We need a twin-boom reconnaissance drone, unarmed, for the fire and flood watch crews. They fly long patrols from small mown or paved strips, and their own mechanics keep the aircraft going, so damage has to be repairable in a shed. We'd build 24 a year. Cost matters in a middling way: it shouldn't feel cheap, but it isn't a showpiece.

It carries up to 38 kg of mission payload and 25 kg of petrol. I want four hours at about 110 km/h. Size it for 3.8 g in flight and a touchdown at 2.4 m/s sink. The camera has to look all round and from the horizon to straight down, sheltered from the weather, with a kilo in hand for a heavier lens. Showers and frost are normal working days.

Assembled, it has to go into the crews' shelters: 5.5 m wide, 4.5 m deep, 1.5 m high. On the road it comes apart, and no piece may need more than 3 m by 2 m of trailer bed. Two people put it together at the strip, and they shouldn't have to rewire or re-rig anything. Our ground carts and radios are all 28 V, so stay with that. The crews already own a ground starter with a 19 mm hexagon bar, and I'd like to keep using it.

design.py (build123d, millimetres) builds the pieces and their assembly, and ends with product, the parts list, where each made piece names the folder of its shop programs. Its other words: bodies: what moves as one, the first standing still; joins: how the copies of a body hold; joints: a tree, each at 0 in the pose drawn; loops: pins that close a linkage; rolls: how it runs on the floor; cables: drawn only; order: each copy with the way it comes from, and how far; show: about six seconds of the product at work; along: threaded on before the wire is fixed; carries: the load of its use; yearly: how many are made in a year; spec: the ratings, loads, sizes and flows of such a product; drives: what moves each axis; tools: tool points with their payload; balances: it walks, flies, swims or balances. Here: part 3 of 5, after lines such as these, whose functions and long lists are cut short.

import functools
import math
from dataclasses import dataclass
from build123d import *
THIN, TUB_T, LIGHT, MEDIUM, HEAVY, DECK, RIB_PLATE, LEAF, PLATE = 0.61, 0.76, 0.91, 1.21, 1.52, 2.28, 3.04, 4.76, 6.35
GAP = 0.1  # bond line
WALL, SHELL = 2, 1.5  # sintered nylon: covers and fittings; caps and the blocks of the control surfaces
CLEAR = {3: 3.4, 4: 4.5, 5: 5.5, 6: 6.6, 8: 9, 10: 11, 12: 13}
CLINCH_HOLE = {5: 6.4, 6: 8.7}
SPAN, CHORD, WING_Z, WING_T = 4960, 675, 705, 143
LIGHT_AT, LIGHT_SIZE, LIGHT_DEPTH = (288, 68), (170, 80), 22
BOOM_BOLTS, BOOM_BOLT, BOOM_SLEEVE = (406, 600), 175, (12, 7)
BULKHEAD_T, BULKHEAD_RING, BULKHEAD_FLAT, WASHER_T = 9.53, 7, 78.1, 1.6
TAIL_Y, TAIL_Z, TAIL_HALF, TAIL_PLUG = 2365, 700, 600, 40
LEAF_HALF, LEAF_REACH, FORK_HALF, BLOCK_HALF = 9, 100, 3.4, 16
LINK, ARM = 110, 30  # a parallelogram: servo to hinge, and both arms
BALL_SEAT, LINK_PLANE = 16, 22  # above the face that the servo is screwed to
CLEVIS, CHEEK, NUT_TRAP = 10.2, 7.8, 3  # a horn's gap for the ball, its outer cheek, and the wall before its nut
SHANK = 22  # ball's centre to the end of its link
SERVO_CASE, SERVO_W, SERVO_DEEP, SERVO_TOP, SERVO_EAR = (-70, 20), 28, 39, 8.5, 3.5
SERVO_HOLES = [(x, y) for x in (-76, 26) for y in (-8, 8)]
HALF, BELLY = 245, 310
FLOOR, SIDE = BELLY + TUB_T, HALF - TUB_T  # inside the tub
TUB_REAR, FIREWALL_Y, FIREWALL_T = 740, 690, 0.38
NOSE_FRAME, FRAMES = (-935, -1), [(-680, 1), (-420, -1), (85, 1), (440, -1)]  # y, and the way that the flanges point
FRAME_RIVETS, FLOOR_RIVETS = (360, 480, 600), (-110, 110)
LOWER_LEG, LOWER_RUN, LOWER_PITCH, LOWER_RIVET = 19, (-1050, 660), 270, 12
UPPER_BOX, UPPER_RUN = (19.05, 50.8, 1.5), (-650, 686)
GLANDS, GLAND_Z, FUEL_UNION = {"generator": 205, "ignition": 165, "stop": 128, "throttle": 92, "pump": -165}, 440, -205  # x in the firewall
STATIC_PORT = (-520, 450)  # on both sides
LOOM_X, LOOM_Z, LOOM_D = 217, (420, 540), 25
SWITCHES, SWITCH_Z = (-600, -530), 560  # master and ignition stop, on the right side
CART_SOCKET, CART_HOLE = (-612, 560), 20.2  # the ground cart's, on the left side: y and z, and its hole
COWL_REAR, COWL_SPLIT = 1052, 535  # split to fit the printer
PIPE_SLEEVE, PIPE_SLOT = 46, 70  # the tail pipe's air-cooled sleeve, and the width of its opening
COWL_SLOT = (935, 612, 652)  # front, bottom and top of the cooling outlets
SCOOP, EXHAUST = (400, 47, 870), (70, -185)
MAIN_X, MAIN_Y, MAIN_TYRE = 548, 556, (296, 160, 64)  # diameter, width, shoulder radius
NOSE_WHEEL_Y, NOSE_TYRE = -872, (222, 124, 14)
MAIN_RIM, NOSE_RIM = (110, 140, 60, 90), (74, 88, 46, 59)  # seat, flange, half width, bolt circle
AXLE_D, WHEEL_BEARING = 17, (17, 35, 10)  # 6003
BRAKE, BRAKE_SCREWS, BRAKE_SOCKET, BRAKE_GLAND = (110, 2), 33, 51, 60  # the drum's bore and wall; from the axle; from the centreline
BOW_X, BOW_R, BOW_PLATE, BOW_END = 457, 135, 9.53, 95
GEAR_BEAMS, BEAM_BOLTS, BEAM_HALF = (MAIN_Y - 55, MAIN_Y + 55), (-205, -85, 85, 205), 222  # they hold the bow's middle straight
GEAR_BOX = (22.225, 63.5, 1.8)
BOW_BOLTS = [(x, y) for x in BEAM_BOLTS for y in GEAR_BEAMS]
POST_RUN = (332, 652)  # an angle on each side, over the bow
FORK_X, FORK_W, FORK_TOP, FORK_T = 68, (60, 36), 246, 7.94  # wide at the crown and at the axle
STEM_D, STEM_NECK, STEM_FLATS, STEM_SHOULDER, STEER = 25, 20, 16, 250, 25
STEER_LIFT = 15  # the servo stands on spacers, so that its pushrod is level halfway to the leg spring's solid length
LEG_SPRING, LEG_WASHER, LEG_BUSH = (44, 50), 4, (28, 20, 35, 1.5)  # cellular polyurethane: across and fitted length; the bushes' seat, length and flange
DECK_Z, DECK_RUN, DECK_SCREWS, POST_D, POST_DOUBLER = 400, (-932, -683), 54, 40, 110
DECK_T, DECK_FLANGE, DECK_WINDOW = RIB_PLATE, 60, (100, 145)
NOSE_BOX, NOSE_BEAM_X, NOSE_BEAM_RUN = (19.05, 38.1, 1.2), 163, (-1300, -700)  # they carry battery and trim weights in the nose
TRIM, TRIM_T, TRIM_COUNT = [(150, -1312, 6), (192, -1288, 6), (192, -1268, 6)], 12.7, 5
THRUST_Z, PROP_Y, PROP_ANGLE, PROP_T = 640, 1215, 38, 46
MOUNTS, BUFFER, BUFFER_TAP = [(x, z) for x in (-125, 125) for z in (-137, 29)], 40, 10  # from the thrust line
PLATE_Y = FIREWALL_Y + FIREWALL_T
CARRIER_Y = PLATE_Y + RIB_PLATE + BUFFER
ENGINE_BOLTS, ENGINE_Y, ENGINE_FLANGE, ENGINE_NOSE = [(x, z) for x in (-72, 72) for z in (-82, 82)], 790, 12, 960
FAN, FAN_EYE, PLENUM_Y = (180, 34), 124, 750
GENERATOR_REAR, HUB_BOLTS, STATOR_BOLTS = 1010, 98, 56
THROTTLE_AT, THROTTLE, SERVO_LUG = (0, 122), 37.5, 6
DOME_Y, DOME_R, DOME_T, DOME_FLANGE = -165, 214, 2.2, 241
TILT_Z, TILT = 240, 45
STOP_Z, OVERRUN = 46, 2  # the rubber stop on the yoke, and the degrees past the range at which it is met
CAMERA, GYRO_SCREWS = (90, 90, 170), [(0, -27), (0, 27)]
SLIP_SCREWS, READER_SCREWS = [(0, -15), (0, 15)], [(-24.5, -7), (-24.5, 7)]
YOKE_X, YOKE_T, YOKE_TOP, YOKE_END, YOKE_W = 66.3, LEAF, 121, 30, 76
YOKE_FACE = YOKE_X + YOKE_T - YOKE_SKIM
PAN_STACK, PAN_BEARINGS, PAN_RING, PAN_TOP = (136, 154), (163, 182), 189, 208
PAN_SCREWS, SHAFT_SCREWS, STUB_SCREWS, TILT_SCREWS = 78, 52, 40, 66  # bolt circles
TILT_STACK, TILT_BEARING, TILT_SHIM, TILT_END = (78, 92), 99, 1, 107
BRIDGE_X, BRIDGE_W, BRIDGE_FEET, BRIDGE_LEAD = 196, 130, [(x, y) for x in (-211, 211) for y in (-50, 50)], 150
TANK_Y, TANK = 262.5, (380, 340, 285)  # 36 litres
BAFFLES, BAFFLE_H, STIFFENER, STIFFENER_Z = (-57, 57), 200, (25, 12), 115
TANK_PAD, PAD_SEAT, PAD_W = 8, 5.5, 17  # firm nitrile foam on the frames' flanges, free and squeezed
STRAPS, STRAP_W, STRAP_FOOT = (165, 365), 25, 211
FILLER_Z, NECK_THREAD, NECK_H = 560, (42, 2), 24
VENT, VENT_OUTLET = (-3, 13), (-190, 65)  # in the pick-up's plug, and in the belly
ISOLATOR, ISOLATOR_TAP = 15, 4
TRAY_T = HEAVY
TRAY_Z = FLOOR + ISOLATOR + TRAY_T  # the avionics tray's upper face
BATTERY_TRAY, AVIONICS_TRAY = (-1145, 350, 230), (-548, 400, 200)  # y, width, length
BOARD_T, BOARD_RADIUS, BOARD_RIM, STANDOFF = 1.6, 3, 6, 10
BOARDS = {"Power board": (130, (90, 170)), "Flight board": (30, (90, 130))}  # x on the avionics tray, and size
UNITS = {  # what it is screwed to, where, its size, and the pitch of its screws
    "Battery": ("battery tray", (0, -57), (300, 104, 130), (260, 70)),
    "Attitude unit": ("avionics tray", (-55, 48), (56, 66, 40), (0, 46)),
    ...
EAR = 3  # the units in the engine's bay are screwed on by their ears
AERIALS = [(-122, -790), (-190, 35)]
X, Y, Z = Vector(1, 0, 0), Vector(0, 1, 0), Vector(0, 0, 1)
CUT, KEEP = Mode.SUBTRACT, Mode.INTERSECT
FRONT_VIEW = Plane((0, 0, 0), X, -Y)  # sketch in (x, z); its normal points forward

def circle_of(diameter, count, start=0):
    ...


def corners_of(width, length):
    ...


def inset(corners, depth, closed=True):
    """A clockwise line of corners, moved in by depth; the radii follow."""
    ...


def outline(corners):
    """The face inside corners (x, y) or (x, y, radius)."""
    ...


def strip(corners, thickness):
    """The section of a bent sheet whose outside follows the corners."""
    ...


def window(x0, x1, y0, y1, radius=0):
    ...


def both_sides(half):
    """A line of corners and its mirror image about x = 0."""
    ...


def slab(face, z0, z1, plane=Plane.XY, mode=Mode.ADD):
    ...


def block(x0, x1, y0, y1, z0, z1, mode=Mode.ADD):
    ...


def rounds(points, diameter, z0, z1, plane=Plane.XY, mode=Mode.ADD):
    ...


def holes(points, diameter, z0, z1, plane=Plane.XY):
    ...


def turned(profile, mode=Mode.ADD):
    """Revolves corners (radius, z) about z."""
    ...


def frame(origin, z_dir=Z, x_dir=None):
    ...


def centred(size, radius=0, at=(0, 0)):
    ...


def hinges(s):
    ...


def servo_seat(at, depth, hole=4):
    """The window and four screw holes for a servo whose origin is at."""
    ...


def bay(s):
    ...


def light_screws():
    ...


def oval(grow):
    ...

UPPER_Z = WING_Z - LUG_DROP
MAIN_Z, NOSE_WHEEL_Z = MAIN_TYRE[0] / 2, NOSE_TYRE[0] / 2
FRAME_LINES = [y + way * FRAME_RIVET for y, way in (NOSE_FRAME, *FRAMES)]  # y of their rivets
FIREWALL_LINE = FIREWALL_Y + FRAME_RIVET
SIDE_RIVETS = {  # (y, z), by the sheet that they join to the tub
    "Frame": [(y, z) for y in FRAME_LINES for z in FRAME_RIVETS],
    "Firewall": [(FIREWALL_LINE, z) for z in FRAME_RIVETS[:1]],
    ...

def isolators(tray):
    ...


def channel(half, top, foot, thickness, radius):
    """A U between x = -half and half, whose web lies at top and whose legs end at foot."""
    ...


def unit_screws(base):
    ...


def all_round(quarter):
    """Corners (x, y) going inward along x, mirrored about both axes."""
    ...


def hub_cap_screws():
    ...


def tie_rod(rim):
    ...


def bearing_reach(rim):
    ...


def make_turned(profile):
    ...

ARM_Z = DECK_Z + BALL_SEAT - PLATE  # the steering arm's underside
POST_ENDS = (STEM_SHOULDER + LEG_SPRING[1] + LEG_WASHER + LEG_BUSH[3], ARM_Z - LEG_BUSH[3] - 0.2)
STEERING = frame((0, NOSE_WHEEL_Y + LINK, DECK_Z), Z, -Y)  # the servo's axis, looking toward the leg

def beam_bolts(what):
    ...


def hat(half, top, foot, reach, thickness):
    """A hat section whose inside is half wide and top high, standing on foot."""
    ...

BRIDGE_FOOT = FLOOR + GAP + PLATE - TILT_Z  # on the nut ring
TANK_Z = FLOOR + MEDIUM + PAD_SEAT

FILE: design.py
def make_tank_lid():
    width, length, high = TANK
    with BuildPart() as lid:
        slab(channel(length / 2, high, 0, MEDIUM, 3), -width / 2, width / 2, Plane.YZ)
        slab(outline([(-width / 2, 0, 4), (-width / 2, high + 1), (width / 2, high + 1), (width / 2, 0, 4)]), -length, length, FRONT_VIEW, KEEP)
        holes([(0, 0)], 48.3, high - 2, high)
    return lid.part


def make_tank_baffle():
    """Welded to floor and sides, which it also stiffens; in (x, height). The fuel passes at its corners and its middle."""
    half = TANK[0] / 2 - MEDIUM
    with BuildPart() as baffle:
        slab(outline(both_sides([(half, BAFFLE_H), (half, 20), (half - 20, MEDIUM)])), -THIN / 2, THIN / 2)
        holes([(0, MEDIUM)], 24, -THIN, THIN)
        holes([(x, BAFFLE_H / 2 + 10) for x in (-110, 0, 110)], 60, -THIN, THIN)
    return baffle.part


def make_tank_stiffener():
    """An angle welded across an end wall: x off the wall, y up it."""
    (deep, leg), half = STIFFENER, TANK[0] / 2 - 5
    with BuildPart() as angle:
        slab(strip([(deep, 0), (0, 0, 2 * MEDIUM), (0, leg)], MEDIUM), -half, half)
    return angle.part


def neck_profile():
    r = NECK_THREAD[0] / 2
    return [(r, -3), (24, -3), (24, 0), (28, 0), (28, NECK_H - 1), (27, NECK_H), (r + 0.5, NECK_H), (r, NECK_H - 0.5)]


def make_tank_neck():
    return make_turned(neck_profile())


def make_tank_pad():
    with BuildPart() as pad:
        slab(centred((TANK[0] - 20, PAD_W), 4), 0, TANK_PAD)
        holes([(x, 0) for x in FLOOR_RIVETS], 8, 0, TANK_PAD)
    return pad.part


def make_tank_strap():
    with BuildPart() as strap:
        slab(hat(TANK[0] / 2 + 1.5, TANK[2], FLOOR - TANK_Z, STRAP_FOOT + 11, HEAVY), -STRAP_W / 2, STRAP_W / 2, FRONT_VIEW)
        holes([(-STRAP_FOOT, 0), (STRAP_FOOT, 0)], CLINCH_HOLE[5], FLOOR - TANK_Z, 0)
    return strap.part


def board_holes(name):
    return corners_of(*(v - 2 * BOARD_RIM for v in BOARDS[name][1]))


def standoffs():
    return [(x + a, b) for name, (x, _) in BOARDS.items() for a, b in board_holes(name)]


def make_avionics_tray():
    """z = 0 on its upper face."""
    y, width, length = AVIONICS_TRAY
    with BuildPart() as part:
        slab(channel(length / 2, -TRAY_T, 14, TRAY_T, TRAY_T), -width / 2, width / 2, Plane.YZ)
        holes([*((a, b - y) for a, b in isolators(AVIONICS_TRAY)), *unit_screws("avionics tray")], CLEAR[4], -TRAY_T, 0)
        holes(standoffs(), CLEAR[3], -TRAY_T, 0)
        for x, size in BOARDS.values():
            slab(centred([v - 34 for v in size], 14, (x, 0)), -TRAY_T, 0, mode=CUT)
    return part.part


def make_battery_tray():
    """z = 0 on its upper face, which is bolted under the nose beams."""
    y, width, length = BATTERY_TRAY
    with BuildPart() as part:
        slab(channel(length / 2, 0, -16, TRAY_T, TRAY_T), -width / 2, width / 2, Plane.YZ)
        holes(unit_screws("battery tray"), CLEAR[4], -TRAY_T, 0)
        holes([(a, b - y) for a, b in beam_bolts("tray")], CLEAR[6], -TRAY_T, 0)
    return part.part


def make_board(name):
    with BuildPart() as board:
        slab(centred(BOARDS[name][1], BOARD_RADIUS), 0, BOARD_T)
        holes(board_holes(name), 3.2, 0, BOARD_T)
    return board.part


# ================================================================ bought parts
CAP_HEAD = {3: (5.5, 2.5), 4: (7, 3), 5: (8.5, 4), 6: (10, 5), 8: (13, 6), 10: (16, 8)}  # ISO 4762: head, key
BUTTON_HEAD = {3: (5.7, 2), 4: (7.6, 2.5), 5: (9.5, 3), 6: (10.5, 4), 8: (14, 5), 10: (17.5, 6)}  # ISO 7380
LOCK_NUT = {4: (7, 3.2, 5), 5: (8, 4.7, 6.2), 6: (10, 5.2, 7), 8: (13, 6.8, 9.2), 12: (18, 10.8, 14.4)}  # ISO 10511: flats, hexagon, height
BEARINGS = {"6003": (*WHEEL_BEARING, 22.8), "6805": (25, 37, 7, 28.8), "6802": (15, 24, 5, 17.9)}  # bore, outside, width, inner ring
PAN_MOTOR, TILT_MOTOR = (70, 51, 40, 5), (50, 35, 26, 4)  # outside, air gap, bore, end windings
CYLINDER_Y, SILENCER_Y, CRANK_D, PICK_UP_AT = (862, 888), 880, 25, (975, 72)


def hexagon(flats, z0, z1, mode=Mode.ADD):
    slab(outline(circle_of(flats / math.cos(math.pi / 6), 6)), z0, z1, mode=mode)


def make_screw(standard, size, length):
    head, key = (CAP_HEAD if standard == "ISO4762" else BUTTON_HEAD)[size]
    r, tall = size / 2, size if standard == "ISO4762" else 0.55 * size
    crown = [(head / 2, 0.9 * tall), (0.45 * head, tall)] if standard == "ISO4762" else [(head / 2, 0.15 * tall), (0.42 * head, 0.65 * tall), (0.62 * key, tall)]
    with BuildPart() as screw:
        turned([(0, -length), (0.8 * r, -length), (r, 0.2 * r - length), (r, 0), (head / 2, 0), *crown, (0, tall)])
        hexagon(key, 0.45 * tall, tall, CUT)
    return screw.part


def make_tapping_screw():
    with BuildPart() as screw:
        turned([(0, -13), (0.4, -13), (2.1, -9.6), (2.1, 0), (4, 0), (4, 2), (2.6, 3.5), (0, 3.5)])
        block(-2, 2, -0.5, 0.5, 1.8, 4, CUT)
        block(-0.5, 0.5, -2, 2, 1.8, 4, CUT)
    return screw.part


def make_grub_screw():
    with BuildPart() as screw:
        turned([(0, -8), (1.9, -8), (2.5, -7.4), (2.5, 0), (0, 0)])
        hexagon(2.5, -3, 0, CUT)
    return screw.part


def make_standoff():
    with BuildPart() as standoff:
        rounds([(0, 0)], 6.49, 0, STANDOFF)
        chamfer(standoff.edges().filter_by(GeomType.CIRCLE), 0.44)
        with BuildSketch():
            RegularPolygon(2.75, 6, major_radius=False, rotation=30)
        extrude(amount=STANDOFF, mode=KEEP)
        holes([(0, 0)], 3, 0, STANDOFF)
    return standoff.part


def make_nut(size, flats, thick, tall=0):
    with BuildPart() as nut:
        hexagon(flats, 0, thick)
        if tall:
            rounds([(0, 0)], 0.92 * flats, thick, tall)
        holes([(0, 0)], size, 0, max(thick, tall))
    return nut.part


def make_ring(bore, *steps):
    """A round part from steps (diameter, z0, z1)."""
    with BuildPart() as ring:
        for diameter, z0, z1 in steps:
            rounds([(0, 0)], diameter, z0, z1)
        if bore:
            holes([(0, 0)], bore, min(s[1] for s in steps), max(s[2] for s in steps))
    return ring.part


def make_grommet(hole, bore, sheet):
    return make_ring(bore, (hole + 6, 0, 2), (hole, -sheet, 0), (hole + 2, -sheet - 2, -sheet))


def make_gland():
    with BuildPart() as gland:
        hexagon(14, 0, 4.6)
        turned([(0, -6), (6, -6), (6, 0), (6.9, 0), (6.9, 13, 3), (0, 13)])
        holes([(0, 0)], 6.5, -6, 13)
    return gland.part


def make_connector():
    """z = 0 on the panel's back; its lead leaves along -z."""
    with BuildPart() as connector:
        add(make_ring(0, (14, -13, -3), (20, -3, 0), (16, 0, 10)))
        holes([(0, 0)], 11, 2, 10)
        block(-1, 1, 4.5, 6, 2, 10)  # key
    return connector.part


def make_boom_bolt():
    head, key = CAP_HEAD[6]
    with BuildPart() as bolt:
        turned([(0, -BOOM_BOLT), (2.4, -BOOM_BOLT), (3, 0.6 - BOOM_BOLT), (3, 8 - BOOM_BOLT), (2.99, 8 - BOOM_BOLT), (2.99, 0), (head / 2, 0), (head / 2, 5.4), (0.45 * head, 6), (0, 6)])
        hexagon(key, 2.7, 6, CUT)
    return bolt.part


def make_wave_washer():
    """Drawn at its working height."""
    sheet = 0.25
    wave = (TILT_SHIM - sheet) / 2
    rim = lambda d: Edge.make_spline([(x, y, wave + wave * math.cos(3 * math.atan2(y, x))) for x, y in circle_of(d, 36)], periodic=True)
    with BuildPart() as washer:
        extrude(Face.make_surface_from_curves(rim(19), rim(23.8)), amount=sheet, dir=(0, 0, 1))
    return washer.part


def make_brake():
    """Back plate, shoes and solenoid; z = 0 on the bow, and x points aft."""
    bosses, bore = [(way * BRAKE_SCREWS, 0) for way in (-1, 1)], BRAKE[0]
    with BuildPart() as brake:
        rounds([(0, 0)], bore + 8, 0, 2)
        rounds([(0, 0)], bore - 0.8, 2, 20)
        holes([(0, 0)], bore - 10, 2, 20)
        block(-8, 8, -bore, bore, 2, 20, CUT)
        block(-20, 20, 27, 45, 2, 18)
        rounds(bosses, 14, 0, 13)
        rounds([(BRAKE_SOCKET, 0)], 12, -16, 0)  # keyed socket
        holes([(0, 0)], 44.4, 0, 2)
        holes(bosses, 6, 0, 13)
    return brake.part


def make_brake_drum():
    """z = 0 on the rim's face."""
    bore, wall = BRAKE
    with BuildPart() as drum:
        turned([(22.1, 0), (bore / 2 + wall, 0, 2), (bore / 2 + wall, 26), (bore / 2, 26), (bore / 2, 2), (22.1, 2)])
        holes(circle_of(MAIN_RIM[3], 3), CLEAR[5], 0, 2)
    return drum.part


def make_inner_ring(number):
    bore, _, width, race = BEARINGS[number]
    return make_turned([(bore / 2, 0.3), (bore / 2 + 0.3, 0), (race / 2, 0), (race / 2, width), (bore / 2 + 0.3, width), (bore / 2, width - 0.3)])


def make_outer_ring(number):
    _, outside, width, race = BEARINGS[number]
    with BuildPart() as ring:
        rounds([(0, 0)], outside, 0, width)
        chamfer(ring.edges().filter_by(GeomType.CIRCLE), 0.3)
        holes([(0, 0)], outside - 3, 0, width)
        rounds([(0, 0)], outside - 3, 0.3, width - 0.3)  # balls and seals
        holes([(0, 0)], race + 0.1, 0, width)
    return ring.part


def make_blind_rivet(grip):
    return make_turned([(0, -grip - 3.2), (1.7, -grip - 3.2), (2.3, -grip - 1.3), (2.1, -grip), (1.6, -grip), (1.6, 0), (3.35, 0), (3.35, 0.45), (1.6, 1.3), (0, 1.3)])


def make_servo_case():
    """The ears' underside is z = 0, and the output's axis is z."""
    with BuildPart() as case:
        slab(window(*SERVO_CASE, -SERVO_W / 2, SERVO_W / 2, 4), -SERVO_DEEP, SERVO_TOP)
        slab(window(SERVO_HOLES[0][0] - 5, SERVO_HOLES[-1][0] + 5, -SERVO_W / 2 + 1, SERVO_W / 2 - 1, 3), 0, SERVO_EAR)
        rounds([(SERVO_CASE[0] + 15, 0)], 13, -SERVO_DEEP - 6, -SERVO_DEEP)  # keyed socket
        holes(SERVO_HOLES, 4.3, 0, SERVO_EAR)
        holes([(0, 0)], 10.06, -8, SERVO_TOP)
    return case.part


def make_servo_output():
    """Shaft and splined arm, which points along x."""
    with BuildPart() as output:
        rounds([(0, 0)], 10, -8, BALL_SEAT - 1)
        slab(outline([(-9, -9, 8), (-9, 9, 8), (ARM + 6, 5, 4.5), (ARM + 6, -5, 4.5)]), BALL_SEAT - 6, BALL_SEAT)
        holes([(ARM, 0)], 4, BALL_SEAT - 6, BALL_SEAT)
    return output.part


def make_link_eye():
    """The ball's centre is the origin; the shank points along x."""
    with BuildPart() as eye:
        Cylinder(7, 5)
        rounds([(0, 0)], 7.5, 5, SHANK, Plane.YZ)
        Sphere(4.53, mode=CUT)
        holes([(0, 0)], 4, SHANK - 14, SHANK, Plane.YZ)
    return eye.part


def make_link_ball():
    with BuildPart() as ball:
        Sphere(4.5)
        rounds([(0, 0)], 6.6, BALL_SEAT - LINK_PLANE, 4)
        block(-5, 5, -5, 5, BALL_SEAT - LINK_PLANE, 4, KEEP)
        holes([(0, 0)], 4.1, -10, 10)
    return ball.part


def make_tyre(tyre, rim):
    """Drawn unstretched: its bore is 2.5 % under the rim."""
    (diameter, width, shoulder), (seat, flange, half, _) = tyre, rim
    side = [(0.975 * seat / 2, half - 4), (flange / 2 + 0.5, half - 4), (flange / 2 + 12, width / 2, 10), (diameter / 2, width / 2 - shoulder / 8, shoulder)]
    return make_turned([*side, *((c[0], -c[1], *c[2:]) for c in side[::-1])])


def make_position_light():
    with BuildPart() as light:
        slab(Pos(-LIGHT_AT[0], -LIGHT_AT[1]) * oval(-0.5), 0, LIGHT_DEPTH)
        rounds([(0, 0)], 12, LIGHT_DEPTH, LIGHT_DEPTH + 10)
        for diameter, depth in ((CLEAR[4], LIGHT_DEPTH), (9, LIGHT_DEPTH - 3)):
            holes([(a - LIGHT_AT[0], 0) for a, _ in light_screws()], diameter, 0, depth)
    return light.part


AFT = Plane((0, 0, THRUST_Z), -X, Y)  # sketch in (to the right, up from the thrust line); depth is the aircraft's y


LEVER_Y = ENGINE_Y + SERVO_LUG + BALL_SEAT  # the throttle lever's aft face
CARB_Y = LEVER_Y + 47

THROTTLE_SERVO = frame((THROTTLE_AT[0] + LINK, ENGINE_Y + SERVO_LUG, THRUST_Z + THROTTLE_AT[1]), Y, -X)  # on the engine's lug


def make_engine():
    """A two-stroke flat twin with its silencer, in the aircraft's coordinates."""
    low, flange, (pick_up, lug) = THRUST_Z + EXHAUST[1], ENGINE_Y + ENGINE_FLANGE, PICK_UP_AT
    with BuildPart() as engine:
        slab(centred((120, 150), 14), ENGINE_Y, flange, AFT)
        for x, z in ENGINE_BOLTS[2:]:
            slab(centred((2 * x + 24, 24), 11, (0, z)), ENGINE_Y, flange, AFT)
        slab(window(-152, -14, 88, 146, 8), ENGINE_Y, ENGINE_Y + SERVO_LUG, AFT)
        rounds([(0, 0)], 104, flange, ENGINE_NOSE - 25, AFT)
        rounds([(0, 0)], 72, ENGINE_NOSE - 25, ENGINE_NOSE, AFT)
        for way, y in zip((-1, 1), CYLINDER_Y):
            rounds([(y, THRUST_Z)], 62, way * 30, way * 176, Plane.YZ)
            for x in range(72, 175, 6):
                slab(centred((104, 104), 22, (y, THRUST_Z)), way * x, way * (x + 1.5), Plane.YZ)
            rounds([(y, THRUST_Z)], 22, way * 176, way * 196, Plane.YZ)  # plug cap
            rounds([(way * 115, y)], 30, low, THRUST_Z - 20)
        rounds([(SILENCER_Y, low)], 90, -160, 160, Plane.YZ)
        rounds([(-EXHAUST[0], EXHAUST[1])], 28, SILENCER_Y, COWL_REAR + 23, AFT)
        rounds([(THROTTLE_AT[0], CARB_Y)], 44, THRUST_Z + 40, THRUST_Z + THROTTLE_AT[1] - 22)  # reed block
        slab(Pos(pick_up, THRUST_Z + lug) * outline([(-55, -27), (-55, 0), (10, 0), (10, -8), (-42, -8), (-42, -27)]), -8, 8, Plane.YZ)  # the pick-up's lug
        holes([(0, pick_up)], 8, THRUST_Z + lug - 8, THRUST_Z + lug)
        holes(ENGINE_BOLTS, CLEAR[8], ENGINE_Y, flange, AFT)
        holes(circle_of(STATOR_BOLTS, 3), 5, ENGINE_NOSE - 14, ENGINE_NOSE, AFT)
        holes([(0, 0)], CRANK_D + 0.06, ENGINE_Y, ENGINE_NOSE, AFT)
        servo_seat(THROTTLE_SERVO * Rot(0, 0, 180), SERVO_LUG)
        add(carburettor())
    return engine.part


def carburettor():
    (x, z), y = THROTTLE_AT, CARB_Y
    with BuildPart() as body:
        slab(centred((40, 46), 6, (-x, z)), y - 23, y + 23, AFT)
        rounds([(-x, z)], 32, y + 23, y + 29, AFT)
        rounds([(-x, z)], 64, y + 29, y + 63, AFT)  # air cleaner
        rounds([(y, THRUST_Z + z - 8)], 7, x - 36, x - 18, Plane.YZ)  # fuel inlet
        holes([(-x, z)], 8.06, LEVER_Y, y + 15, AFT)
    return body.part


def make_fan():
    """On the crankshaft's front end; z is the aircraft's y. It blows 0.16 m3/s, 29 m/s between the fins, on the ground too."""
    (diameter, wide), back = FAN, ENGINE_Y - 3
    with BuildPart() as fan:
        rounds([(0, 0)], diameter, back - 2, back)
        rounds([(0, 0)], 40, back - 22, back)
        with Locations((0, 0, back - wide / 2)), PolarLocations((diameter + FAN_EYE) / 4 - 3, 18):
            Box((diameter - FAN_EYE) / 2 + 4, 2, wide)
        holes([(0, 0)], CRANK_D, back - wide, back)
    return fan.part


def shroud_body(depth):
    """The fan's housing, the jackets round cylinders and exhaust, and the ducts to the cowl's outlets; or so much further in."""
    low, start, knee, end, (_, bottom, top) = THRUST_Z + EXHAUST[1], ENGINE_Y - 5, CYLINDER_Y[1] + 54, COWL_REAR - 14, COWL_SLOT
    plan = inset([(66, start), (66, knee), (146, end), (180, end), (203, knee + 20), (203, knee + 8), (182, knee - 12), (182, start)], depth)
    side = inset([(start, THRUST_Z - 54), (start, THRUST_Z + 54), (knee, THRUST_Z + 54), (knee + 33, top + 6), (end + 1, top + 6), (end + 1, bottom - 6), (knee + 33, bottom - 6), (knee, THRUST_Z - 54)], depth)
    with BuildPart() as body:
        for way in (-1, 1):
            slab(outline([(way * x, y) for x, y in plan]), low, 900)
        slab(outline(side), -HALF, HALF, Plane.YZ, KEEP)
        slab(outline(inset(all_round([(182, 60), (96, FAN[0] / 2 + 12, 20)])[::-1], depth)), PLENUM_Y + depth, ENGINE_Y - depth, AFT)
        rounds([(way * 115, y) for way, y in zip((-1, 1), CYLINDER_Y)], 50 - 2 * depth, low, THRUST_Z - 50)
        rounds([(SILENCER_Y, low)], 106 - 2 * depth, depth - 168, 168 - depth, Plane.YZ)
        rounds([(-EXHAUST[0], EXHAUST[1])], PIPE_SLEEVE - 2 * depth, SILENCER_Y, COWL_REAR + 10 + depth, AFT)
    return body.part


def make_shroud():
    """The fan draws from the cowl, which the chin scoop fills; the warm air stays in metal until it is outside."""
    with BuildPart() as shroud:
        add(shroud_body(0))
        add(shroud_body(0.8), mode=CUT)
        holes([(0, 0)], FAN_EYE, PLENUM_Y, PLENUM_Y + 1, AFT)
        holes([(0, 0)], 42, ENGINE_Y - 1, ENGINE_Y, AFT)
        holes(ENGINE_BOLTS, 21, PLENUM_Y, ENGINE_Y, AFT)
        for way, y in zip((-1, 1), CYLINDER_Y):
            holes([(y, THRUST_Z)], 63, way * 60, way * 70, Plane.YZ)
            holes([(y, THRUST_Z)], 23, way * 178, way * 186, Plane.YZ)
            slab(window(COWL_SLOT[0] + 18, COWL_REAR, *COWL_SLOT[1:], 6), way * 150, way * HALF, Plane.YZ, CUT)
    return shroud.part


def make_throttle_lever():
    """z along the spindle; z = 0 on the face that the ball sits on."""
    with BuildPart() as lever:
        rounds([(0, 0)], 8, -1, CARB_Y + 15 - LEVER_Y)
        slab(outline([(-8, -8, 7), (-8, 8, 7), (ARM + 6, 5, 4.5), (ARM + 6, -5, 4.5)]), -6, 0)
        holes([(ARM, 0)], 4, -6, 0)
    return lever.part


def key_way(z0, z1, ease=0, mode=Mode.ADD):
    block(0, CRANK_D / 2 + 3 + ease, -4 - ease / 2, 4 + ease / 2, z0, z1, mode)


def make_crankshaft():
    """z is the aircraft's y. Its nose has an 8 x 7 key, DIN 6885."""
    end = GENERATOR_REAR - 0.5
    with BuildPart() as crank:
        rounds([(0, 0)], CRANK_D, ENGINE_Y - 25, end)
        rounds([(0, 0)], 30, ENGINE_NOSE + 1, ENGINE_NOSE + 20)
        key_way(ENGINE_NOSE + 23, end - 2)
        holes([(0, 0)], 10, end - 26, end)
    return crank.part


def make_generator_stator():
    with BuildPart() as stator:
        rounds([(0, 0)], 70, ENGINE_NOSE, ENGINE_NOSE + 8)
        rounds([(0, 0)], 100, ENGINE_NOSE + 6, ENGINE_NOSE + 32)
        holes([(0, 0)], 68, ENGINE_NOSE + 8, ENGINE_NOSE + 32)
        holes([(0, 0)], 42, ENGINE_NOSE, ENGINE_NOSE + 8)
        holes(circle_of(STATOR_BOLTS, 3), CLEAR[5], ENGINE_NOSE, ENGINE_NOSE + 8)
    return stator.part


def make_generator_rotor():
    """A bell of magnets, with the ignition's trigger in its rim; it is also the propeller's drive flange."""
    web = ENGINE_NOSE + 35
    with BuildPart() as rotor:
        turned([(CRANK_D / 2 + 0.01, ENGINE_NOSE + 20), (20, ENGINE_NOSE + 20), (20, web), (50.8, web), (50.8, ENGINE_NOSE + 8), (58, ENGINE_NOSE + 8), (58, GENERATOR_REAR), (34.97, GENERATOR_REAR), (34.97, GENERATOR_REAR + 4), (30, GENERATOR_REAR + 4), (30, GENERATOR_REAR), (CRANK_D / 2 + 0.01, GENERATOR_REAR)])
        key_way(ENGINE_NOSE, GENERATOR_REAR, 0.04, CUT)
        holes(circle_of(HUB_BOLTS, 4, 45), 8, web, GENERATOR_REAR)
    return rotor.part


def make_buffer_plate():
    return make_ring(8, (BUFFER, 0, 2), (13, 2, BUFFER_TAP))


def make_buffer_rubber():
    with BuildPart() as rubber:
        rounds([(0, 0)], BUFFER, 2, BUFFER - 2)
        holes([(0, 0)], 13, 2, BUFFER_TAP)
        holes([(0, 0)], 13, BUFFER - BUFFER_TAP, BUFFER - 2)
    return rubber.part


def make_isolator():
    with BuildPart() as isolator:
        rounds([(0, 0)], ISOLATOR, 0, ISOLATOR)
        holes([(0, 0)], 4, 0, ISOLATOR_TAP)
        holes([(0, 0)], 4, ISOLATOR - ISOLATOR_TAP, ISOLATOR)
    return isolator.part


def make_stator(motor, stack):
    outside, gap, _, ends = motor
    with BuildPart() as stator:
        rounds([(0, 0)], outside, *stack)
        rounds([(0, 0)], outside - 4.4, stack[0] - ends, stack[1] + ends)
        holes([(0, 0)], gap, stack[0] - ends, stack[1] + ends)
        with Locations((0, 0, sum(stack) / 2)), PolarLocations(gap / 2, 18):
            Box(2.4, 1.2, stack[1] - stack[0] + 2 * ends, mode=CUT)  # slot mouths
    return stator.part


def make_rotor(motor, stack):
    return make_ring(motor[2], (motor[1] - 1.2, *stack))


def make_encoder_reader():
    x = READER_SCREWS[0][0]
    with BuildPart() as reader:
        block(x - 5, x + 6, -11, 11, PAN_RING + 6.5, PAN_TOP)
        holes(READER_SCREWS, 3, PAN_TOP - 7, PAN_TOP)
    return reader.part


def make_slip_ring_case():
    seat = PAN_TOP + DECK
    with BuildPart() as case:
        rounds([(0, 0)], 38, seat, seat + 2.5)
        rounds([(0, 0)], 22, seat, seat + 34)
        holes([(0, 0)], 13, seat, seat + 26)
        holes(SLIP_SCREWS, CLEAR[3], seat, seat + 2.5)
    return case.part


def make_camera():
    """Sealed and balanced on its trunnions; it looks along -y."""
    wide, high, long = CAMERA
    with BuildPart() as camera:
        slab(centred((wide, high), 10), -long / 2, long / 2 - 36, FRONT_VIEW)
        rounds([(0, 0)], 78, long / 2 - 36, long / 2, FRONT_VIEW)
        holes([(0, 0)], 66, long / 2 - 5, long / 2, FRONT_VIEW)
        for way in (-1, 1):
            holes([(0, 0)], 16, way * wide / 2, way * (wide / 2 - 3), Plane.YZ)
            holes(circle_of(STUB_SCREWS, 3), 4, way * wide / 2, way * (wide / 2 - 9), Plane.YZ)
        holes(GYRO_SCREWS, 4, high / 2 - 8, high / 2)
    return camera.part


def make_gyro():
    with BuildPart() as gyro:
        slab(centred((30, 66), 5), 0, 3)
        slab(centred((36, 40), 4), 0, 20)
        holes(GYRO_SCREWS, CLEAR[4], 0, 3)
    return gyro.part


def unit_ports(name):
    _, _, (_, length, high), _ = UNITS[name]
    return [(0, way * length / 4, high + 8) for way in (-1, 1)]


def make_unit(name):
    """A cased unit with two sockets on top, and with ears or tapped holes in its base."""
    base, _, (width, length, high), pitch = UNITS[name]
    with BuildPart() as unit:
        slab(centred((width, length), 5), 0, high)
        fillet(unit.edges().group_by(Axis.Z)[-1], 4)
        rounds([p[:2] for p in unit_ports(name)], 15, high, high + 8)
        if name in ("Regulator", "Video transmitter", "Turret drive"):
            for x in (-30, -22, -14, 14, 22, 30):
                block(x - 1, x + 1, 8 - length / 2, length / 2 - 8, high, high + 8)
        if base == "engine plate":
            slab(centred((20, pitch[1] + 14), 6), 0, EAR)
        holes(corners_of(*pitch), CLEAR[5] if base == "engine plate" else 4, 0, 9)
    return unit.part


def make_switch():
    """The panel's inner face is z = 0; the lever points out along z."""
    with BuildPart() as switch:
        slab(centred((20, 32), 2), -30, 0)
        rounds([(0, 0)], 12, 0, 10)
        rounds([(0, 0)], 5, 10, 26)
        for y in (-10, 10):
            block(-3, 3, y - 0.5, y + 0.5, -38, -30)
    return switch.part


def make_fuelling_valve():
    """It lies below the full tank's level, so it opens only for the fuelling hose."""
    with BuildPart() as part:
        rounds([(0, 0)], NECK_THREAD[0], -16, 0)
        rounds([(0, 0)], 58, 0, HALF - TANK[0] / 2 - NECK_H + 1)
        block(-22, 22, -3, 3, 24, 40, CUT)
    return part.part


def make_pick_up():
    with BuildPart() as part:
        rounds([(0, 0)], NECK_THREAD[0], -16, 0)
        hexagon(50, 0, 10)
        rounds([(-10, 0)], 8, 6 - NECK_H - TANK[2], 22)
        rounds([(10, 0)], 14, 12 - NECK_H - TANK[2], 18)  # level probe
        rounds([VENT], 8, 10, 22)
        holes([(-10, 0), VENT], 5, -NECK_H - TANK[2], 22)
    return part.part


# ================================================================ where every copy stands, and in which order it goes on
# Every machine screw and plain nut gets thread-locking compound.
FIXED = "airframe"
places, bodies = {}, {FIXED: []}
joins, joints, loops, drives, order = [], [], [], [], []
FLIP = Rot(180, 0, 0)
WING_AT, TAIL_AT, TURRET = frame((0, 0, WING_Z), X), frame((0, TAIL_Y, TAIL_Z), X), Pos(0, DOME_Y, TILT_Z)
TILTED = TURRET * Rot(TILT, 0, 0)
SIDES = {1: "Left", -1: "Right"}


def xyz(v):
    return [round(c, 4) + 0 for c in Vector(v)]


def point(at, x=0, y=0, z=0):
    return (at * Pos(x, y, z)).position


def way(at, x=0, y=0, z=1):
    return point(at, x, y, z) - at.position


def place(kind, at=Pos(), body=FIXED):
    places.setdefault(kind, []).append(at)
    bodies.setdefault(body, []).append(f"{kind}-{len(places[kind])}")
    return bodies[body][-1]


def put(steps, names, source=None, travel=0):
    steps.append({"put": names, **({"from": xyz(source), "travel": round(travel)} if travel else {})})


def fit(steps, kind, at=Pos(), source=None, travel=0, body=FIXED, **held):
    """Places a copy and puts it on; held names its joins, as glue=[...]."""
    name = place(kind, at, body)
    put(steps, [name], source, travel)
    joins.extend([name, other, how] for how, others in held.items() for other in others)
    return name


def fit_group(steps, name, group, source, travel):
    steps.append({"group": name, "steps": group})
    put(steps, ["@" + name], source, travel)


def fasten(steps, kind, seats, travel, body=FIXED, **held):
    """Copies that each come in along their own z; those that face one way share a step."""
    ways = {}
    for seat in seats:
        ways.setdefault(tuple(xyz(way(seat))), []).append(place(kind, seat, body))
    for source, names in ways.items():
        put(steps, names, source, travel)
        joins.extend([name, other, how] for name in names for how, others in held.items() for other in others)


def screws(steps, head, size, length, seats, body=FIXED):
    fasten(steps, f"{head} screw M{size}x{length}", seats, length + 4, body)


def seats(at, points, z, flip=False):
    return [at * Pos(x, y, z) * (FLIP if flip else Pos()) for x, y in points]


def on_sides(points, x=HALF):
    return [frame((side * x, y, z), side * X) for side in SIDES for y, z in points]


def under_belly(points, z=BELLY):
    return seats(Pos(), points, z, True)


def hinge(name, at, axis, throw=None, on=FIXED):
    joints.append({"name": name, "type": "hinge", "on": on, "moves": name, "at": xyz(at), "axis": xyz(axis), **({"range": [-throw, throw]} if throw else {})})


def bearing(steps, number, at, source, inner, outer, seat=None):
    rings = [place(f"Bearing {number} inner ring", at, inner), place(f"Bearing {number} outer ring", at, outer)]
    put(steps, rings, source, 70)
    joins.extend([[rings[1], seat, "press"]] if seat else [])
    return rings[0]


class Linkage:
    """A servo and its pushrod. base: on the servo's axis, z out of the face that it is screwed to, x toward the driven axis; the arms point along up * y. lift: spacers under the servo."""

    def __init__(self, name, base, throw, up=1, turn=0, lift=0):
        self.name, self.base, self.throw, self.up, self.lift = name, base, throw, up, lift
        self.case_at = base * Pos(0, 0, lift) * Rot(0, 0, turn)
        self.balls = [base * Pos(x, up * ARM, LINK_PLANE + z) for x, z in ((0, lift), (LINK, 0))]

    def socket(self, out=0):
        return point(self.case_at, SERVO_CASE[0] + 15, 0, -SERVO_DEEP - 6 - out)

    def fit_servo(self, steps, sheet=0):
        """Screwed into tapped holes, or through spacers and a sheet with nuts."""
        fasten(steps, "Servo spacer", seats(self.case_at, SERVO_HOLES if self.lift else [], -self.lift), 10)
        parts = [place("Servo case", self.case_at), place("Servo output", self.base * Pos(0, 0, self.lift) * Rot(0, 0, 90 * self.up), self.name + " servo")]
        put(steps, parts, way(self.base), SERVO_DEEP + 12)
        screws(steps, "Cap", 4, 30 if sheet else 8, seats(self.case_at, SERVO_HOLES, SERVO_EAR))
        fasten(steps, "Lock nut M4", seats(self.case_at, SERVO_HOLES if sheet else [], -self.lift - sheet, True), 60)
        drives.append({"joint": self.name, "by": parts, "rated": 6, "peak": 18, "speed": 150})

    def fit_rod(self, steps, source, travel):
        slope, extra = Rot(0, math.degrees(math.atan2(self.lift, LINK)), 0), math.hypot(self.lift, LINK) - LINK
        group, rod, aft = [], self.name + " pushrod", way(self.base * slope, 1, 0, 0)
        fit(group, "Pushrod", self.balls[0] * slope * Pos(SHANK - 12 + extra / 2, 0, 0) * Rot(0, -90, 0), body=rod)
        for ball, body, turn in zip(self.balls, (self.name + " servo", self.name), (0, 180)):
            at, out = ball * slope * Rot(0, 0, turn), aft * (1 if turn else -1)
            fit(group, "Nut M4", at * Pos(SHANK, 0, 0) * Rot(0, 90, 0), out, 20, rod)
            put(group, [place("Ball link eye", at, rod), place("Ball link ball", ball * Rot(0, 0, turn), body)], out, 16)
        fit_group(steps, rod, group, source, travel)
        screws(steps, "Cap", 4, 16, [self.balls[0] * Pos(0, 0, 4)], self.name + " servo")

    def connect(self, steps, axis, reach=20, clevis=False):
        length, head = (25, BALL_SEAT + CLEVIS + CHEEK - LINK_PLANE) if clevis else (16, 4)
        fasten(steps, f"Cap screw M4x{length}", [self.balls[1] * Pos(0, 0, head)], reach, self.name)
        hinge(self.name, point(self.base, LINK, 0, BALL_SEAT), axis, self.throw)
        hinge(self.name + " servo", point(self.case_at, 0, 0, SERVO_TOP), axis)
        hinge(self.name + " pushrod", self.balls[0].position, axis, on=self.name + " servo")  # ball links that work in one plane
        loops.append({"between": [self.name + " pushrod", self.name], "at": xyz(self.balls[1].position), "axis": xyz(axis)})
        linkages[self.name] = self


linkages = {}


class Flap:
    """A control surface and the frame that carries it. origin: the fixed section at the driven end; sense: the way that the span runs along its z."""

    def __init__(self, family, hand, s, origin, sense):
        self.family, self.s, self.origin, self.sense = family, s, origin, sense
        self.label = f"{hand} {family.lower()}" if hand else family
        self.name, self.out, self.aft = self.label.lower(), way(origin) * sense, way(origin, 1, 0, 0)
        self.link = Linkage(self.name, self.on_hinge(s.lead - LEAF / 2) * Pos(-LINK, 0, 0) * (FLIP if sense > 0 else Pos()), s.throw, -sense)

    def at(self, u):
        return self.origin * Pos(0, 0, self.sense * u)

    def on_hinge(self, u):
        return self.at(u) * Pos(*self.s.hinge)

    def facing(self, u, sign):
        """On the hinge line, with z along the span or against it."""
        return self.on_hinge(u) * (Pos() if sign * self.sense > 0 else FLIP)

    def build_frame(self, steps, spar_kind, rib_kind, more_ribs=()):
        spar = fit(steps, spar_kind, self.origin)
        ribs = [fit(steps, rib_kind, self.at(u), -self.aft, 40, glue=[spar]) for u in more_ribs]
        for u, kind, sign in zip(hinges(self.s), ("Servo leaf", "Hinge leaf", "Hinge leaf"), (1, 1, -1)):
            leaf = fit(steps, kind, self.on_hinge(u), -self.aft, 80, glue=[spar])
            fit(steps, "Hinge bush", self.facing(u - sign * LEAF / 2, -sign), -sign * self.out, 10, press=[leaf])
            ribs.append(fit(steps, rib_kind, self.at(u + sign * (LEAF / 2 + GAP + self.s.ply / 2)), -self.aft, 240, glue=[spar, leaf]))
        self.link.fit_servo(steps)
        self.link.fit_rod(steps, self.aft, LINK + 30)
        return spar, ribs

    def hang(self, steps):
        s, group, body, up = self.s, [], self.name, way(self.origin, 0, 1, 0)
        middle = fit(group, f"{self.family} middle block", self.on_hinge(s.length / 2), body=body)
        for sign, u, kind in ((-1, 0, "horn block"), (1, s.length, "end block")):
            centre = self.on_hinge(s.length / 2 + sign * (BLOCK_HALF + GAP + bay(s) / 2))
            nose = fit(group, f"{self.family} nose skin", centre, sign * self.out, 25, body, glue=[middle])
            end = fit(group, f"{self.label} {kind}", self.on_hinge(u), sign * self.out, 25, body, glue=[nose])
            fit(group, f"{self.family} back skin", centre, up, 140, body, glue=[middle, end, nose])
            fit(group, "Insert M5", self.facing(u - sign, sign), sign * self.out, 15, body, press=[end])
            if sign < 0:
                fasten(group, "Grub screw", [self.facing(1, -1)], 12, body)
        fit_group(steps, body, group, self.aft, 120)
        fit(steps, f"{self.family} hinge pin", self.on_hinge(s.length / 2), self.out, s.length, body)
        fasten(steps, "Grub screw", [self.facing(s.length - 1, 1)], 12, body)
        fit(steps, "Nut M4", self.link.balls[1] * Pos(0, 0, BALL_SEAT - LINK_PLANE - NUT_TRAP) * FLIP * Rot(0, 0, 90), up, 20, body)
        self.link.connect(steps, way(self.origin), s.lead - 16, clevis=True)


def build_wheel(name, kind, centre, rim, axle_body):
    steps, halves = [], []
    for sign in (-1, 1):
        at, half = centre * (Pos() if sign > 0 else FLIP), []
        rim_half = fit(half, f"{kind} rim", at, body=name)
        bearing(half, "6003", at * Pos(0, 0, rim[2] - 4), -way(at), axle_body, name, rim_half)
        halves.append((half, way(at)))
    steps.extend(halves[0][0])
    tyre = fit(steps, f"{kind} tyre", centre, way(centre), 2 * rim[2], name)
    fit(steps, f"{kind} bearing spacer", centre * Pos(0, 0, 4 - rim[2]), way(centre), 2 * rim[2] + 40, axle_body)
    fit_group(steps, name + " rim", *halves[1], rim[2] + 30)
    braked = rim == MAIN_RIM
    fasten(steps, "Brake drum", [centre * FLIP * Pos(0, 0, rim[2])] * braked, 20, name)
    fasten(steps, f"{kind} tie rod", seats(centre, circle_of(rim[3], 3), tie_rod(rim) / 2), tie_rod(rim) + 5, name)
    for z in (-rim[2] - 2 * braked, rim[2]):
        fasten(steps, "Lock nut M5", seats(centre, circle_of(rim[3], 3), z, z < 0), 30, name)
    hinge(name, centre.position, X, on=axle_body)
    wheels.append([name, tyre])
    return steps


wheels = []
UNIT_BASES = {"battery tray": Pos(0, BATTERY_TRAY[0], DECK_Z), "avionics tray": Pos(0, AVIONICS_TRAY[0], TRAY_Z), "bridge": TURRET * Pos(0, 0, PAN_TOP + DECK), "firewall": frame((0, FIREWALL_Y, 0), -Y)}


def glands(steps, outside, sheet):
    fasten(steps, "Cable gland", outside, 12)
    fasten(steps, "Gland nut", [at * Pos(0, 0, -sheet) * FLIP for at in outside], 60)


def build_fuselage():
    """Longerons, posts and deck are bonded as well as riveted."""
    tub = fit(order, "Tub")
    for side in SIDES:
        fit(order, "Lower longeron", frame((side * SIDE, sum(LOWER_RUN) / 2, FLOOR), side * Y, -side * X), Z - side * X * 0.1, 460, glue=[tub])
    walls = ("Nose frame", NOSE_FRAME), *(("Frame", f) for f in FRAMES), ("Firewall", (FIREWALL_Y, 1))
    *frames, firewall = [fit(order, kind, frame((0, y, 0), sign * Y, -sign * X), Z, 440) for kind, (y, sign) in walls]
    fit(order, "Firewall seal", UNIT_BASES["firewall"], -Y, 10, glue=[firewall])
    for y, sign in FRAMES[1:]:
        fasten(order, "Loom grommet", [frame((side * LOOM_X, y, LOOM_Z[level]), -sign * Y) for side, level in ((1, 0), (1, 1), (-1, 0))], 12)
    plate = []
    name = fit(plate, "Engine plate", frame((0, PLATE_Y, THRUST_Z), -Y))
    fasten(plate, "Clinch nut M5", seats(UNIT_BASES["firewall"], unit_screws("engine plate"), -FIREWALL_T), 8, press=[name])
    fit_group(order, "engine plate", plate, Y, 60)
    for kind, stations in (("Frame", FRAME_LINES), ("Firewall", [FIREWALL_LINE]), ("Engine plate", [])):
        fasten(order, f"{kind} rivet", on_sides(SIDE_RIVETS[kind]) + under_belly([(x, y) for y in stations for x in FLOOR_RIVETS]), 10)
    doubler = fit(order, "Post doubler", Pos(0, NOSE_WHEEL_Y, FLOOR + GAP), Z, 440, glue=[tub])
    deck, steering = [], Linkage("steering", STEERING, STEER, turn=-90, lift=STEER_LIFT)
    name = fit(deck, "Nose deck", glue=[tub])
    fasten(deck, "Clinch nut M6", under_belly(beam_bolts("deck"), DECK_Z - DECK_T), 8, press=[name])
    post = fit(deck, "Nose post", Pos(0, NOSE_WHEEL_Y), -Z, 30, glue=[doubler])
    fasten(deck, "Leg bush", [Pos(0, NOSE_WHEEL_Y, POST_ENDS[1]), Pos(0, NOSE_WHEEL_Y, POST_ENDS[0]) * FLIP], 25, press=[post])
    screws(deck, "Cap", 5, 10, seats(Pos(0, NOSE_WHEEL_Y), circle_of(DECK_SCREWS, 4, 45), DECK_Z))
    steering.fit_servo(deck, DECK_T)
    fit_group(order, "nose deck", deck, Z, 460)
    fasten(order, "Deck rivet", on_sides(SIDE_RIVETS["Deck"]), 10)
    for side in SIDES:
        fit(order, "Gear post", frame((side * SIDE, MAIN_Y + side * LOWER_RIVET, sum(POST_RUN) / 2), Z, -side * X), -side * X, 30, glue=[tub])
        fit(order, "Upper longeron", frame((side * (SIDE - UPPER_BOX[0] / 2), 0, UPPER_Z), Y, side * X), Z, 100, glue=[tub])
    fasten(order, "Longeron rivet", on_sides(SIDE_RIVETS["Longeron"]), 10)
    fit(order, "Dome nut ring", Pos(0, DOME_Y, FLOOR + GAP), Z, 440, glue=[tub])
    return frames, steering


def build_gear(steering):
    for y in GEAR_BEAMS:
        fit(order, "Gear beam", frame((0, y, FLOOR + GEAR_BOX[1] / 2), X), Z, 440)
    fasten(order, "Gear beam sleeve", seats(Pos(), BOW_BOLTS, FLOOR + GEAR_BOX[2]), GEAR_BOX[1])
    fit(order, "Gear bow", Pos(0, MAIN_Y), -Z, 40)
    screws(order, "Cap", 6, 90, under_belly(BOW_BOLTS, BELLY - BOW_PLATE))
    fasten(order, "Large washer M6", seats(Pos(), BOW_BOLTS, FLOOR + GEAR_BOX[1]), 20)
    fasten(order, "Lock nut M6", seats(Pos(), BOW_BOLTS, FLOOR + GEAR_BOX[1] + WASHER_T), 20)
    glands(order, under_belly([(side * BRAKE_GLAND, MAIN_Y) for side in SIDES]), TUB_T)
    for side, hand in SIDES.items():
        at, name = frame((side * BOW_X, MAIN_Y, MAIN_Z), side * X), f"{hand.lower()} wheel"
        fit(order, "Main axle", at, side * X, 30)
        fasten(order, "Washer M12", [at * Pos(0, 0, -BOW_PLATE) * FLIP], 25)
        fasten(order, "Axle nut", [at * Pos(0, 0, -BOW_PLATE - 2.5) * FLIP], 25)  # tightened to 100 N m
        fit(order, "Brake", at, side * X, 180)
        screws(order, "Cap", 6, 20, seats(at, [(sign * BRAKE_SCREWS, 0) for sign in (-1, 1)], -BOW_PLATE, True))
        fit(order, "Main axle collar", at * Pos(0, 0, MAIN_X - BOW_X - bearing_reach(MAIN_RIM)) * FLIP, side * X, 140)
        wheel = build_wheel(name, "Main", at * Pos(0, 0, MAIN_X - BOW_X), MAIN_RIM, FIXED)
        fit_group(order, name, wheel, side * X, 170)
        end = at * Pos(0, 0, MAIN_X - BOW_X + bearing_reach(MAIN_RIM))
        fasten(order, "Washer M10", [end], 20)
        screws(order, "Button", 10, 20, [end * Pos(0, 0, 2)])
        face = at * Pos(0, 0, MAIN_X - BOW_X + MAIN_RIM[2])
        fit(order, "Hub cap", face, side * X, 25, name)
        fasten(order, "Button screw M3x6", seats(face, hub_cap_screws(), WALL), 28, name)
    leg, at, centre = [], Pos(0, NOSE_WHEEL_Y), frame((0, NOSE_WHEEL_Y, NOSE_WHEEL_Z), X)
    fork = fit(leg, "Nose fork", at, body="steering")
    fit(leg, "Nose stem", at, Z, 15, "steering", weld=[fork])  # TIG fillet round the shoulder
    wheel = build_wheel("nose wheel", "Nose", centre, NOSE_RIM, "steering")
    fit(wheel, "Nose axle", centre, X, 140, "steering")
    fasten(wheel, "Nose axle collar", [end * Pos(0, 0, bearing_reach(NOSE_RIM)) for end in (centre, centre * FLIP)], 20, "steering")
    fit_group(leg, "nose wheel", wheel, -Z, 140)
    screws(leg, "Button", 10, 20, [end * Pos(0, 0, FORK_X + FORK_T) for end in (centre, centre * FLIP)], "steering")
    for kind, z in (("Leg spring", STEM_SHOULDER), ("Washer M24", STEM_SHOULDER + LEG_SPRING[1])):
        fit(leg, kind, at * Pos(0, 0, z), Z, 190, "steering")
    fit_group(order, "nose leg", leg, -Z, 160)
    fit(order, "Steering arm", at * Pos(0, 0, ARM_Z), Z, 40, "steering")
    fasten(order, "Washer M12", [at * Pos(0, 0, ARM_Z + PLATE)], 30, "steering")
    fasten(order, "Lock nut M12", [at * Pos(0, 0, ARM_Z + PLATE + 2.5)], 30, "steering")
    steering.fit_rod(order, Z, 40)
    steering.connect(order, Z)


def unit_at(name):
    base, (x, y) = UNITS[name][:2]
    return frame((x, PLATE_Y + RIB_PLATE, y), Y, -X) if base == "engine plate" else UNIT_BASES[base] * Pos(x, y)


def fit_units(steps, base, sheet):
    for name in (name for name, unit in UNITS.items() if unit[0] == base):
        fit(steps, name, unit_at(name), Z, 30)
    screws(steps, "Button", 4, 10 if sheet > 2 else 8, seats(UNIT_BASES[base], unit_screws(base), -sheet, True))


def board_at(name):
    return UNIT_BASES["avionics tray"] * Pos(BOARDS[name][0], 0, STANDOFF)


def build_equipment(frames):
    """The cover opens on boards, radios, turret and the wing's plugs; the cowl on filter, pump, ignition, spark plugs and carburettor."""
    fit_units(order, "firewall", FIREWALL_T)
    for name in (name for name, unit in UNITS.items() if unit[0] == "engine plate"):
        fit(order, name, unit_at(name), Y, 60)
        screws(order, "Button", 5, 8, seats(unit_at(name), corners_of(*UNITS[name][3]), EAR))
    *leads, union = (frame((x, PLATE_Y, GLAND_Z), Y) for x in (*GLANDS.values(), FUEL_UNION))
    glands(order, leads, FIREWALL_T)
    fasten(order, "Fuel union", [union], 35)
    fasten(order, "Static port", on_sides([STATIC_PORT]), 25)
    fasten(order, "Panel nut", [union * Pos(0, 0, -FIREWALL_T) * FLIP, *(at * FLIP for at in on_sides([STATIC_PORT], SIDE))], 30)
    fasten(order, "Aerial", under_belly(AERIALS), 25)
    fasten(order, "Vent outlet", under_belly([VENT_OUTLET]), 30)
    fasten(order, "Panel nut", seats(Pos(), [*AERIALS, VENT_OUTLET], FLOOR), 30)
    for y, name in zip(FRAME_LINES[-2:], frames[-2:]):
        fit(order, "Tank pad", Pos(0, y, FLOOR + MEDIUM), Z, 440, glue=[name])
    tank, at = [], Pos(0, TANK_Y, TANK_Z)
    top, filler = at * Pos(0, 0, TANK[2]), frame((-TANK[0] / 2, TANK_Y, FILLER_Z), -X)
    pan = fit(tank, "Tank pan", at)
    for y in BAFFLES:
        fit(tank, "Tank baffle", at * frame((0, y, 0), -Y), Z, TANK[2], weld=[pan])
    ends = []
    lid = fit(ends, "Tank lid", at, weld=[pan])  # TIG corner seams
    for sign in (-1, 1):
        fit(ends, "Tank stiffener", at * frame((0, sign * (TANK[1] / 2 - MEDIUM), STIFFENER_Z), -sign * X, -sign * Y), -sign * Y, 30, weld=[lid])
    fit_group(tank, "tank lid", ends, Z, TANK[2] + 10)
    for neck, wall in ((top, lid), (filler, pan)):
        fit(tank, "Tank neck", neck, way(neck), 10, weld=[wall])
    fit(tank, "Fuel pick-up", top * Pos(0, 0, NECK_H), Z, TANK[2] + NECK_H)
    fit_group(order, "tank", tank, Z, 440)
    for y in STRAPS:
        strap, feet = [], [(side * STRAP_FOOT, y) for side in SIDES]
        name = fit(strap, "Tank strap", Pos(0, y, TANK_Z))
        fasten(strap, "Clinch nut M5", seats(Pos(), feet, FLOOR + HEAVY), 8, press=[name])
        fit_group(order, f"strap at {y}", strap, Z, 440)
        screws(order, "Button", 5, 8, under_belly(feet))
    fit(order, "Fuelling valve", filler * Pos(0, 0, NECK_H), -X, 55)
    group, at, feet = [], UNIT_BASES["avionics tray"], isolators(AVIONICS_TRAY)
    fit(group, "Avionics tray", at)
    fit_units(group, "avionics tray", TRAY_T)
    fasten(group, "Standoff", seats(at, standoffs(), 0), 15)
    screws(group, "Button", 3, 6, seats(at, standoffs(), -TRAY_T, True))
    for name in BOARDS:
        fit(group, name, board_at(name), Z, 30)
    screws(group, "Button", 3, 6, seats(at, standoffs(), STANDOFF + BOARD_T))
    fasten(group, "Isolator", seats(Pos(), feet, FLOOR + ISOLATOR, True), 10)
    screws(group, "Button", 4, 5, seats(Pos(), feet, TRAY_Z))
    fit_group(order, "avionics tray", group, Z, 440)
    fasten(order, "Washer M4", under_belly(feet), 10)
    screws(order, "Button", 4, 5, under_belly(feet, BELLY - 0.8))
    for y in SWITCHES:
        at = frame((-SIDE, y, SWITCH_Z), -X)
        order.append({"put": [place("Switch", at)], "path": [[60, 0, 0], [0, 0, 220]]})
        fasten(order, "Panel nut", [at * Pos(0, 0, TUB_T)], 30)
    fasten(order, "Cart socket", [frame((HALF, *CART_SOCKET), X)], 30)
    fasten(order, "Socket nut", [frame((SIDE, *CART_SOCKET), -X)], 35)


def build_nose():
    """Battery and trim weights are reached with the nose cap off."""

    def bolt(what, length, under=0):
        top = DECK_Z + NOSE_BOX[1]
        fasten(order, "Nose beam sleeve", seats(Pos(), beam_bolts(what), DECK_Z + NOSE_BOX[2]), NOSE_BOX[1])
        fasten(order, "Large washer M6", seats(Pos(), beam_bolts(what), top), 10)
        screws(order, "Cap", 6, length, seats(Pos(), beam_bolts(what), top + WASHER_T))
        fasten(order, "Lock nut M6", under_belly(beam_bolts(what) if under else [], DECK_Z - under), 25)

    for side in SIDES:
        fit(order, "Nose beam", frame((side * NOSE_BEAM_X, 0, DECK_Z + NOSE_BOX[1] / 2), Y, -X), -Y, 520)
    bolt("deck", 50)
    tray = []
    fit(tray, "Battery tray", UNIT_BASES["battery tray"])
    fit_units(tray, "battery tray", TRAY_T)
    fit_group(order, "battery tray", tray, -Y, 300)
    bolt("tray", 50, TRAY_T)
    for k in range(TRIM_COUNT):
        fit(order, "Trim weight", Pos(0, 0, DECK_Z - (k + 1) * TRIM_T), -Z, 40)
    bolt("trim", 120, TRIM_COUNT * TRIM_T)

def build_turret():
    steps, head, camera = [], [], []
    housing = fit(steps, "Pan housing", TURRET)
    bearing(steps, "6805", TURRET * Pos(0, 0, PAN_BEARINGS[0]), -Z, "pan", FIXED, housing)
    fit(steps, "Pan bearing spacer", TURRET * Pos(0, 0, PAN_BEARINGS[0] + BEARINGS["6805"][2]), Z, 50, "pan")
    bearing(steps, "6805", TURRET * Pos(0, 0, PAN_BEARINGS[1]), Z, "pan", FIXED, housing)
    stator = fit(steps, "Pan motor stator", TURRET, -Z, 40, glue=[housing])
    shaft = fit(head, "Pan shaft", TURRET, body="pan")
    rotor = fit(head, "Pan motor rotor", TURRET, Z, 75, "pan", glue=[shaft])
    fit(head, "Yoke", TURRET, -Z, 10, "pan")
    screws(head, "Button", 4, 10, seats(TURRET, circle_of(SHAFT_SCREWS, 4, 45), YOKE_TOP - YOKE_T, True), "pan")
    fit(head, "Isolator", TURRET * frame((YOKE_X, 0, STOP_Z), -X), -X, 10, "pan")
    screws(head, "Button", 4, 8, [TURRET * frame((YOKE_X + YOKE_T, 0, STOP_Z), X)], "pan")
    fit(camera, "Camera", TILTED, body="tilt")
    fit(camera, "Gyro", TILTED * Pos(0, 0, CAMERA[1] / 2), way(TILTED), 10, "tilt")
    screws(camera, "Button", 4, 10, seats(TILTED, GYRO_SCREWS, CAMERA[1] / 2 + 3), "tilt")
    ends, stubs, rotors = {1: "Tilt motor", -1: "Tilt resolver"}, {}, {}
    for side, unit in ends.items():
        at = TILTED * frame((0, 0, 0), side * X)
        stubs[side] = fit(camera, "Stub shaft", at, side * X, 10, "tilt")
        flange, length = CAMERA[0] / 2 + 5, 12
        if side > 0:
            fit(camera, "Tilt stop", at * Pos(0, 0, flange), X, 60, "tilt")
            flange, length = flange + LEAF, 16
        screws(camera, "Cap", 4, length, seats(at, circle_of(STUB_SCREWS, 3), flange), "tilt")
        rotors[side] = fit(camera, f"{unit} rotor", at, side * X, 35, "tilt", glue=[stubs[side]])
        joins.append([bearing(camera, "6802", at * Pos(0, 0, TILT_BEARING), side * X, "tilt", "pan"), stubs[side], "press"])
    fit_group(head, "camera", camera, -Z, 140)
    for side, unit in ends.items():
        cup, at = [], TURRET * frame((0, 0, 0), side * X)
        name = fit(cup, "Tilt housing", at, body="pan")
        fit(cup, "Shim ring" if side > 0 else "Wave washer", at * Pos(0, 0, TILT_BEARING + BEARINGS["6802"][2]), -side * X, 45, "pan")
        fixed = fit(cup, f"{unit} stator", at, -side * X, 35, "pan", glue=[name])
        fit_group(head, unit.lower(), cup, side * X, 45)
        screws(head, "Cap", 4, 8, seats(at, circle_of(TILT_SCREWS, 4, 45), YOKE_FACE + 4), "pan")
        if side > 0:
            drives.append({"joint": "tilt", "by": [fixed, rotors[side]], "rated": 0.42, "peak": 1.2, "speed": 60})
    fit_group(steps, "turret head", head, -Z, 85)
    fit(steps, "Pan encoder ring", TURRET, Z, 30, "pan")
    fit(steps, "Shaft nut", TURRET * Pos(0, 0, PAN_RING + 6), Z, 25, "pan")
    top = []
    bridge = fit(top, "Turret bridge", TURRET)
    for sign in (-1, 1):
        fit(top, "Bridge cheek", TURRET * frame((0, sign * BRIDGE_W / 2, 0), sign * Y, -sign * X), sign * Y, 10, weld=[bridge])  # TIG, stitched
    fasten(top, "Bridge grommet", [TURRET * Pos(BRIDGE_LEAD, 0, PAN_TOP + DECK)], 12)
    fit(top, "Pan encoder reader", TURRET, -Z, 20)
    screws(top, "Button", 3, 8, seats(TURRET, READER_SCREWS, PAN_TOP + DECK))
    slip = [place("Slip ring case", TURRET), place("Slip ring rotor", TURRET, "pan")]
    put(top, slip, Z, 30)
    joins.append([slip[1], shaft, "glue"])  # a bead of silicone, cut to change it
    screws(top, "Button", 3, 8, seats(TURRET, SLIP_SCREWS, PAN_TOP + DECK + 2.5))
    fasten(top, "Nut M3", seats(TURRET, SLIP_SCREWS, PAN_TOP, True), 10)
    fit_units(top, "bridge", DECK)
    fit_group(steps, "bridge", top, Z, 150)
    screws(steps, "Cap", 4, 10, seats(TURRET, circle_of(PAN_SCREWS, 4, 45), PAN_TOP + DECK))
    fit_group(order, "turret", steps, Z, 600)
    screws(order, "Button", 5, 8, seats(TURRET, BRIDGE_FEET, BRIDGE_FOOT + DECK))
    hinge("pan", point(TURRET, z=PAN_BEARINGS[0]), Z)
    hinge("tilt", TURRET.position, X, TILT, "pan")
    drives.append({"joint": "pan", "by": [stator, rotor], "rated": 1.25, "peak": 3.5, "speed": 60})


CARRIER_AT = frame((0, CARRIER_Y + PLATE, THRUST_Z), -Y)
THRUST, CRANK = Location(AFT), frame((0, 0, THRUST_Z), Y) * Rot(0, 0, -PROP_ANGLE)
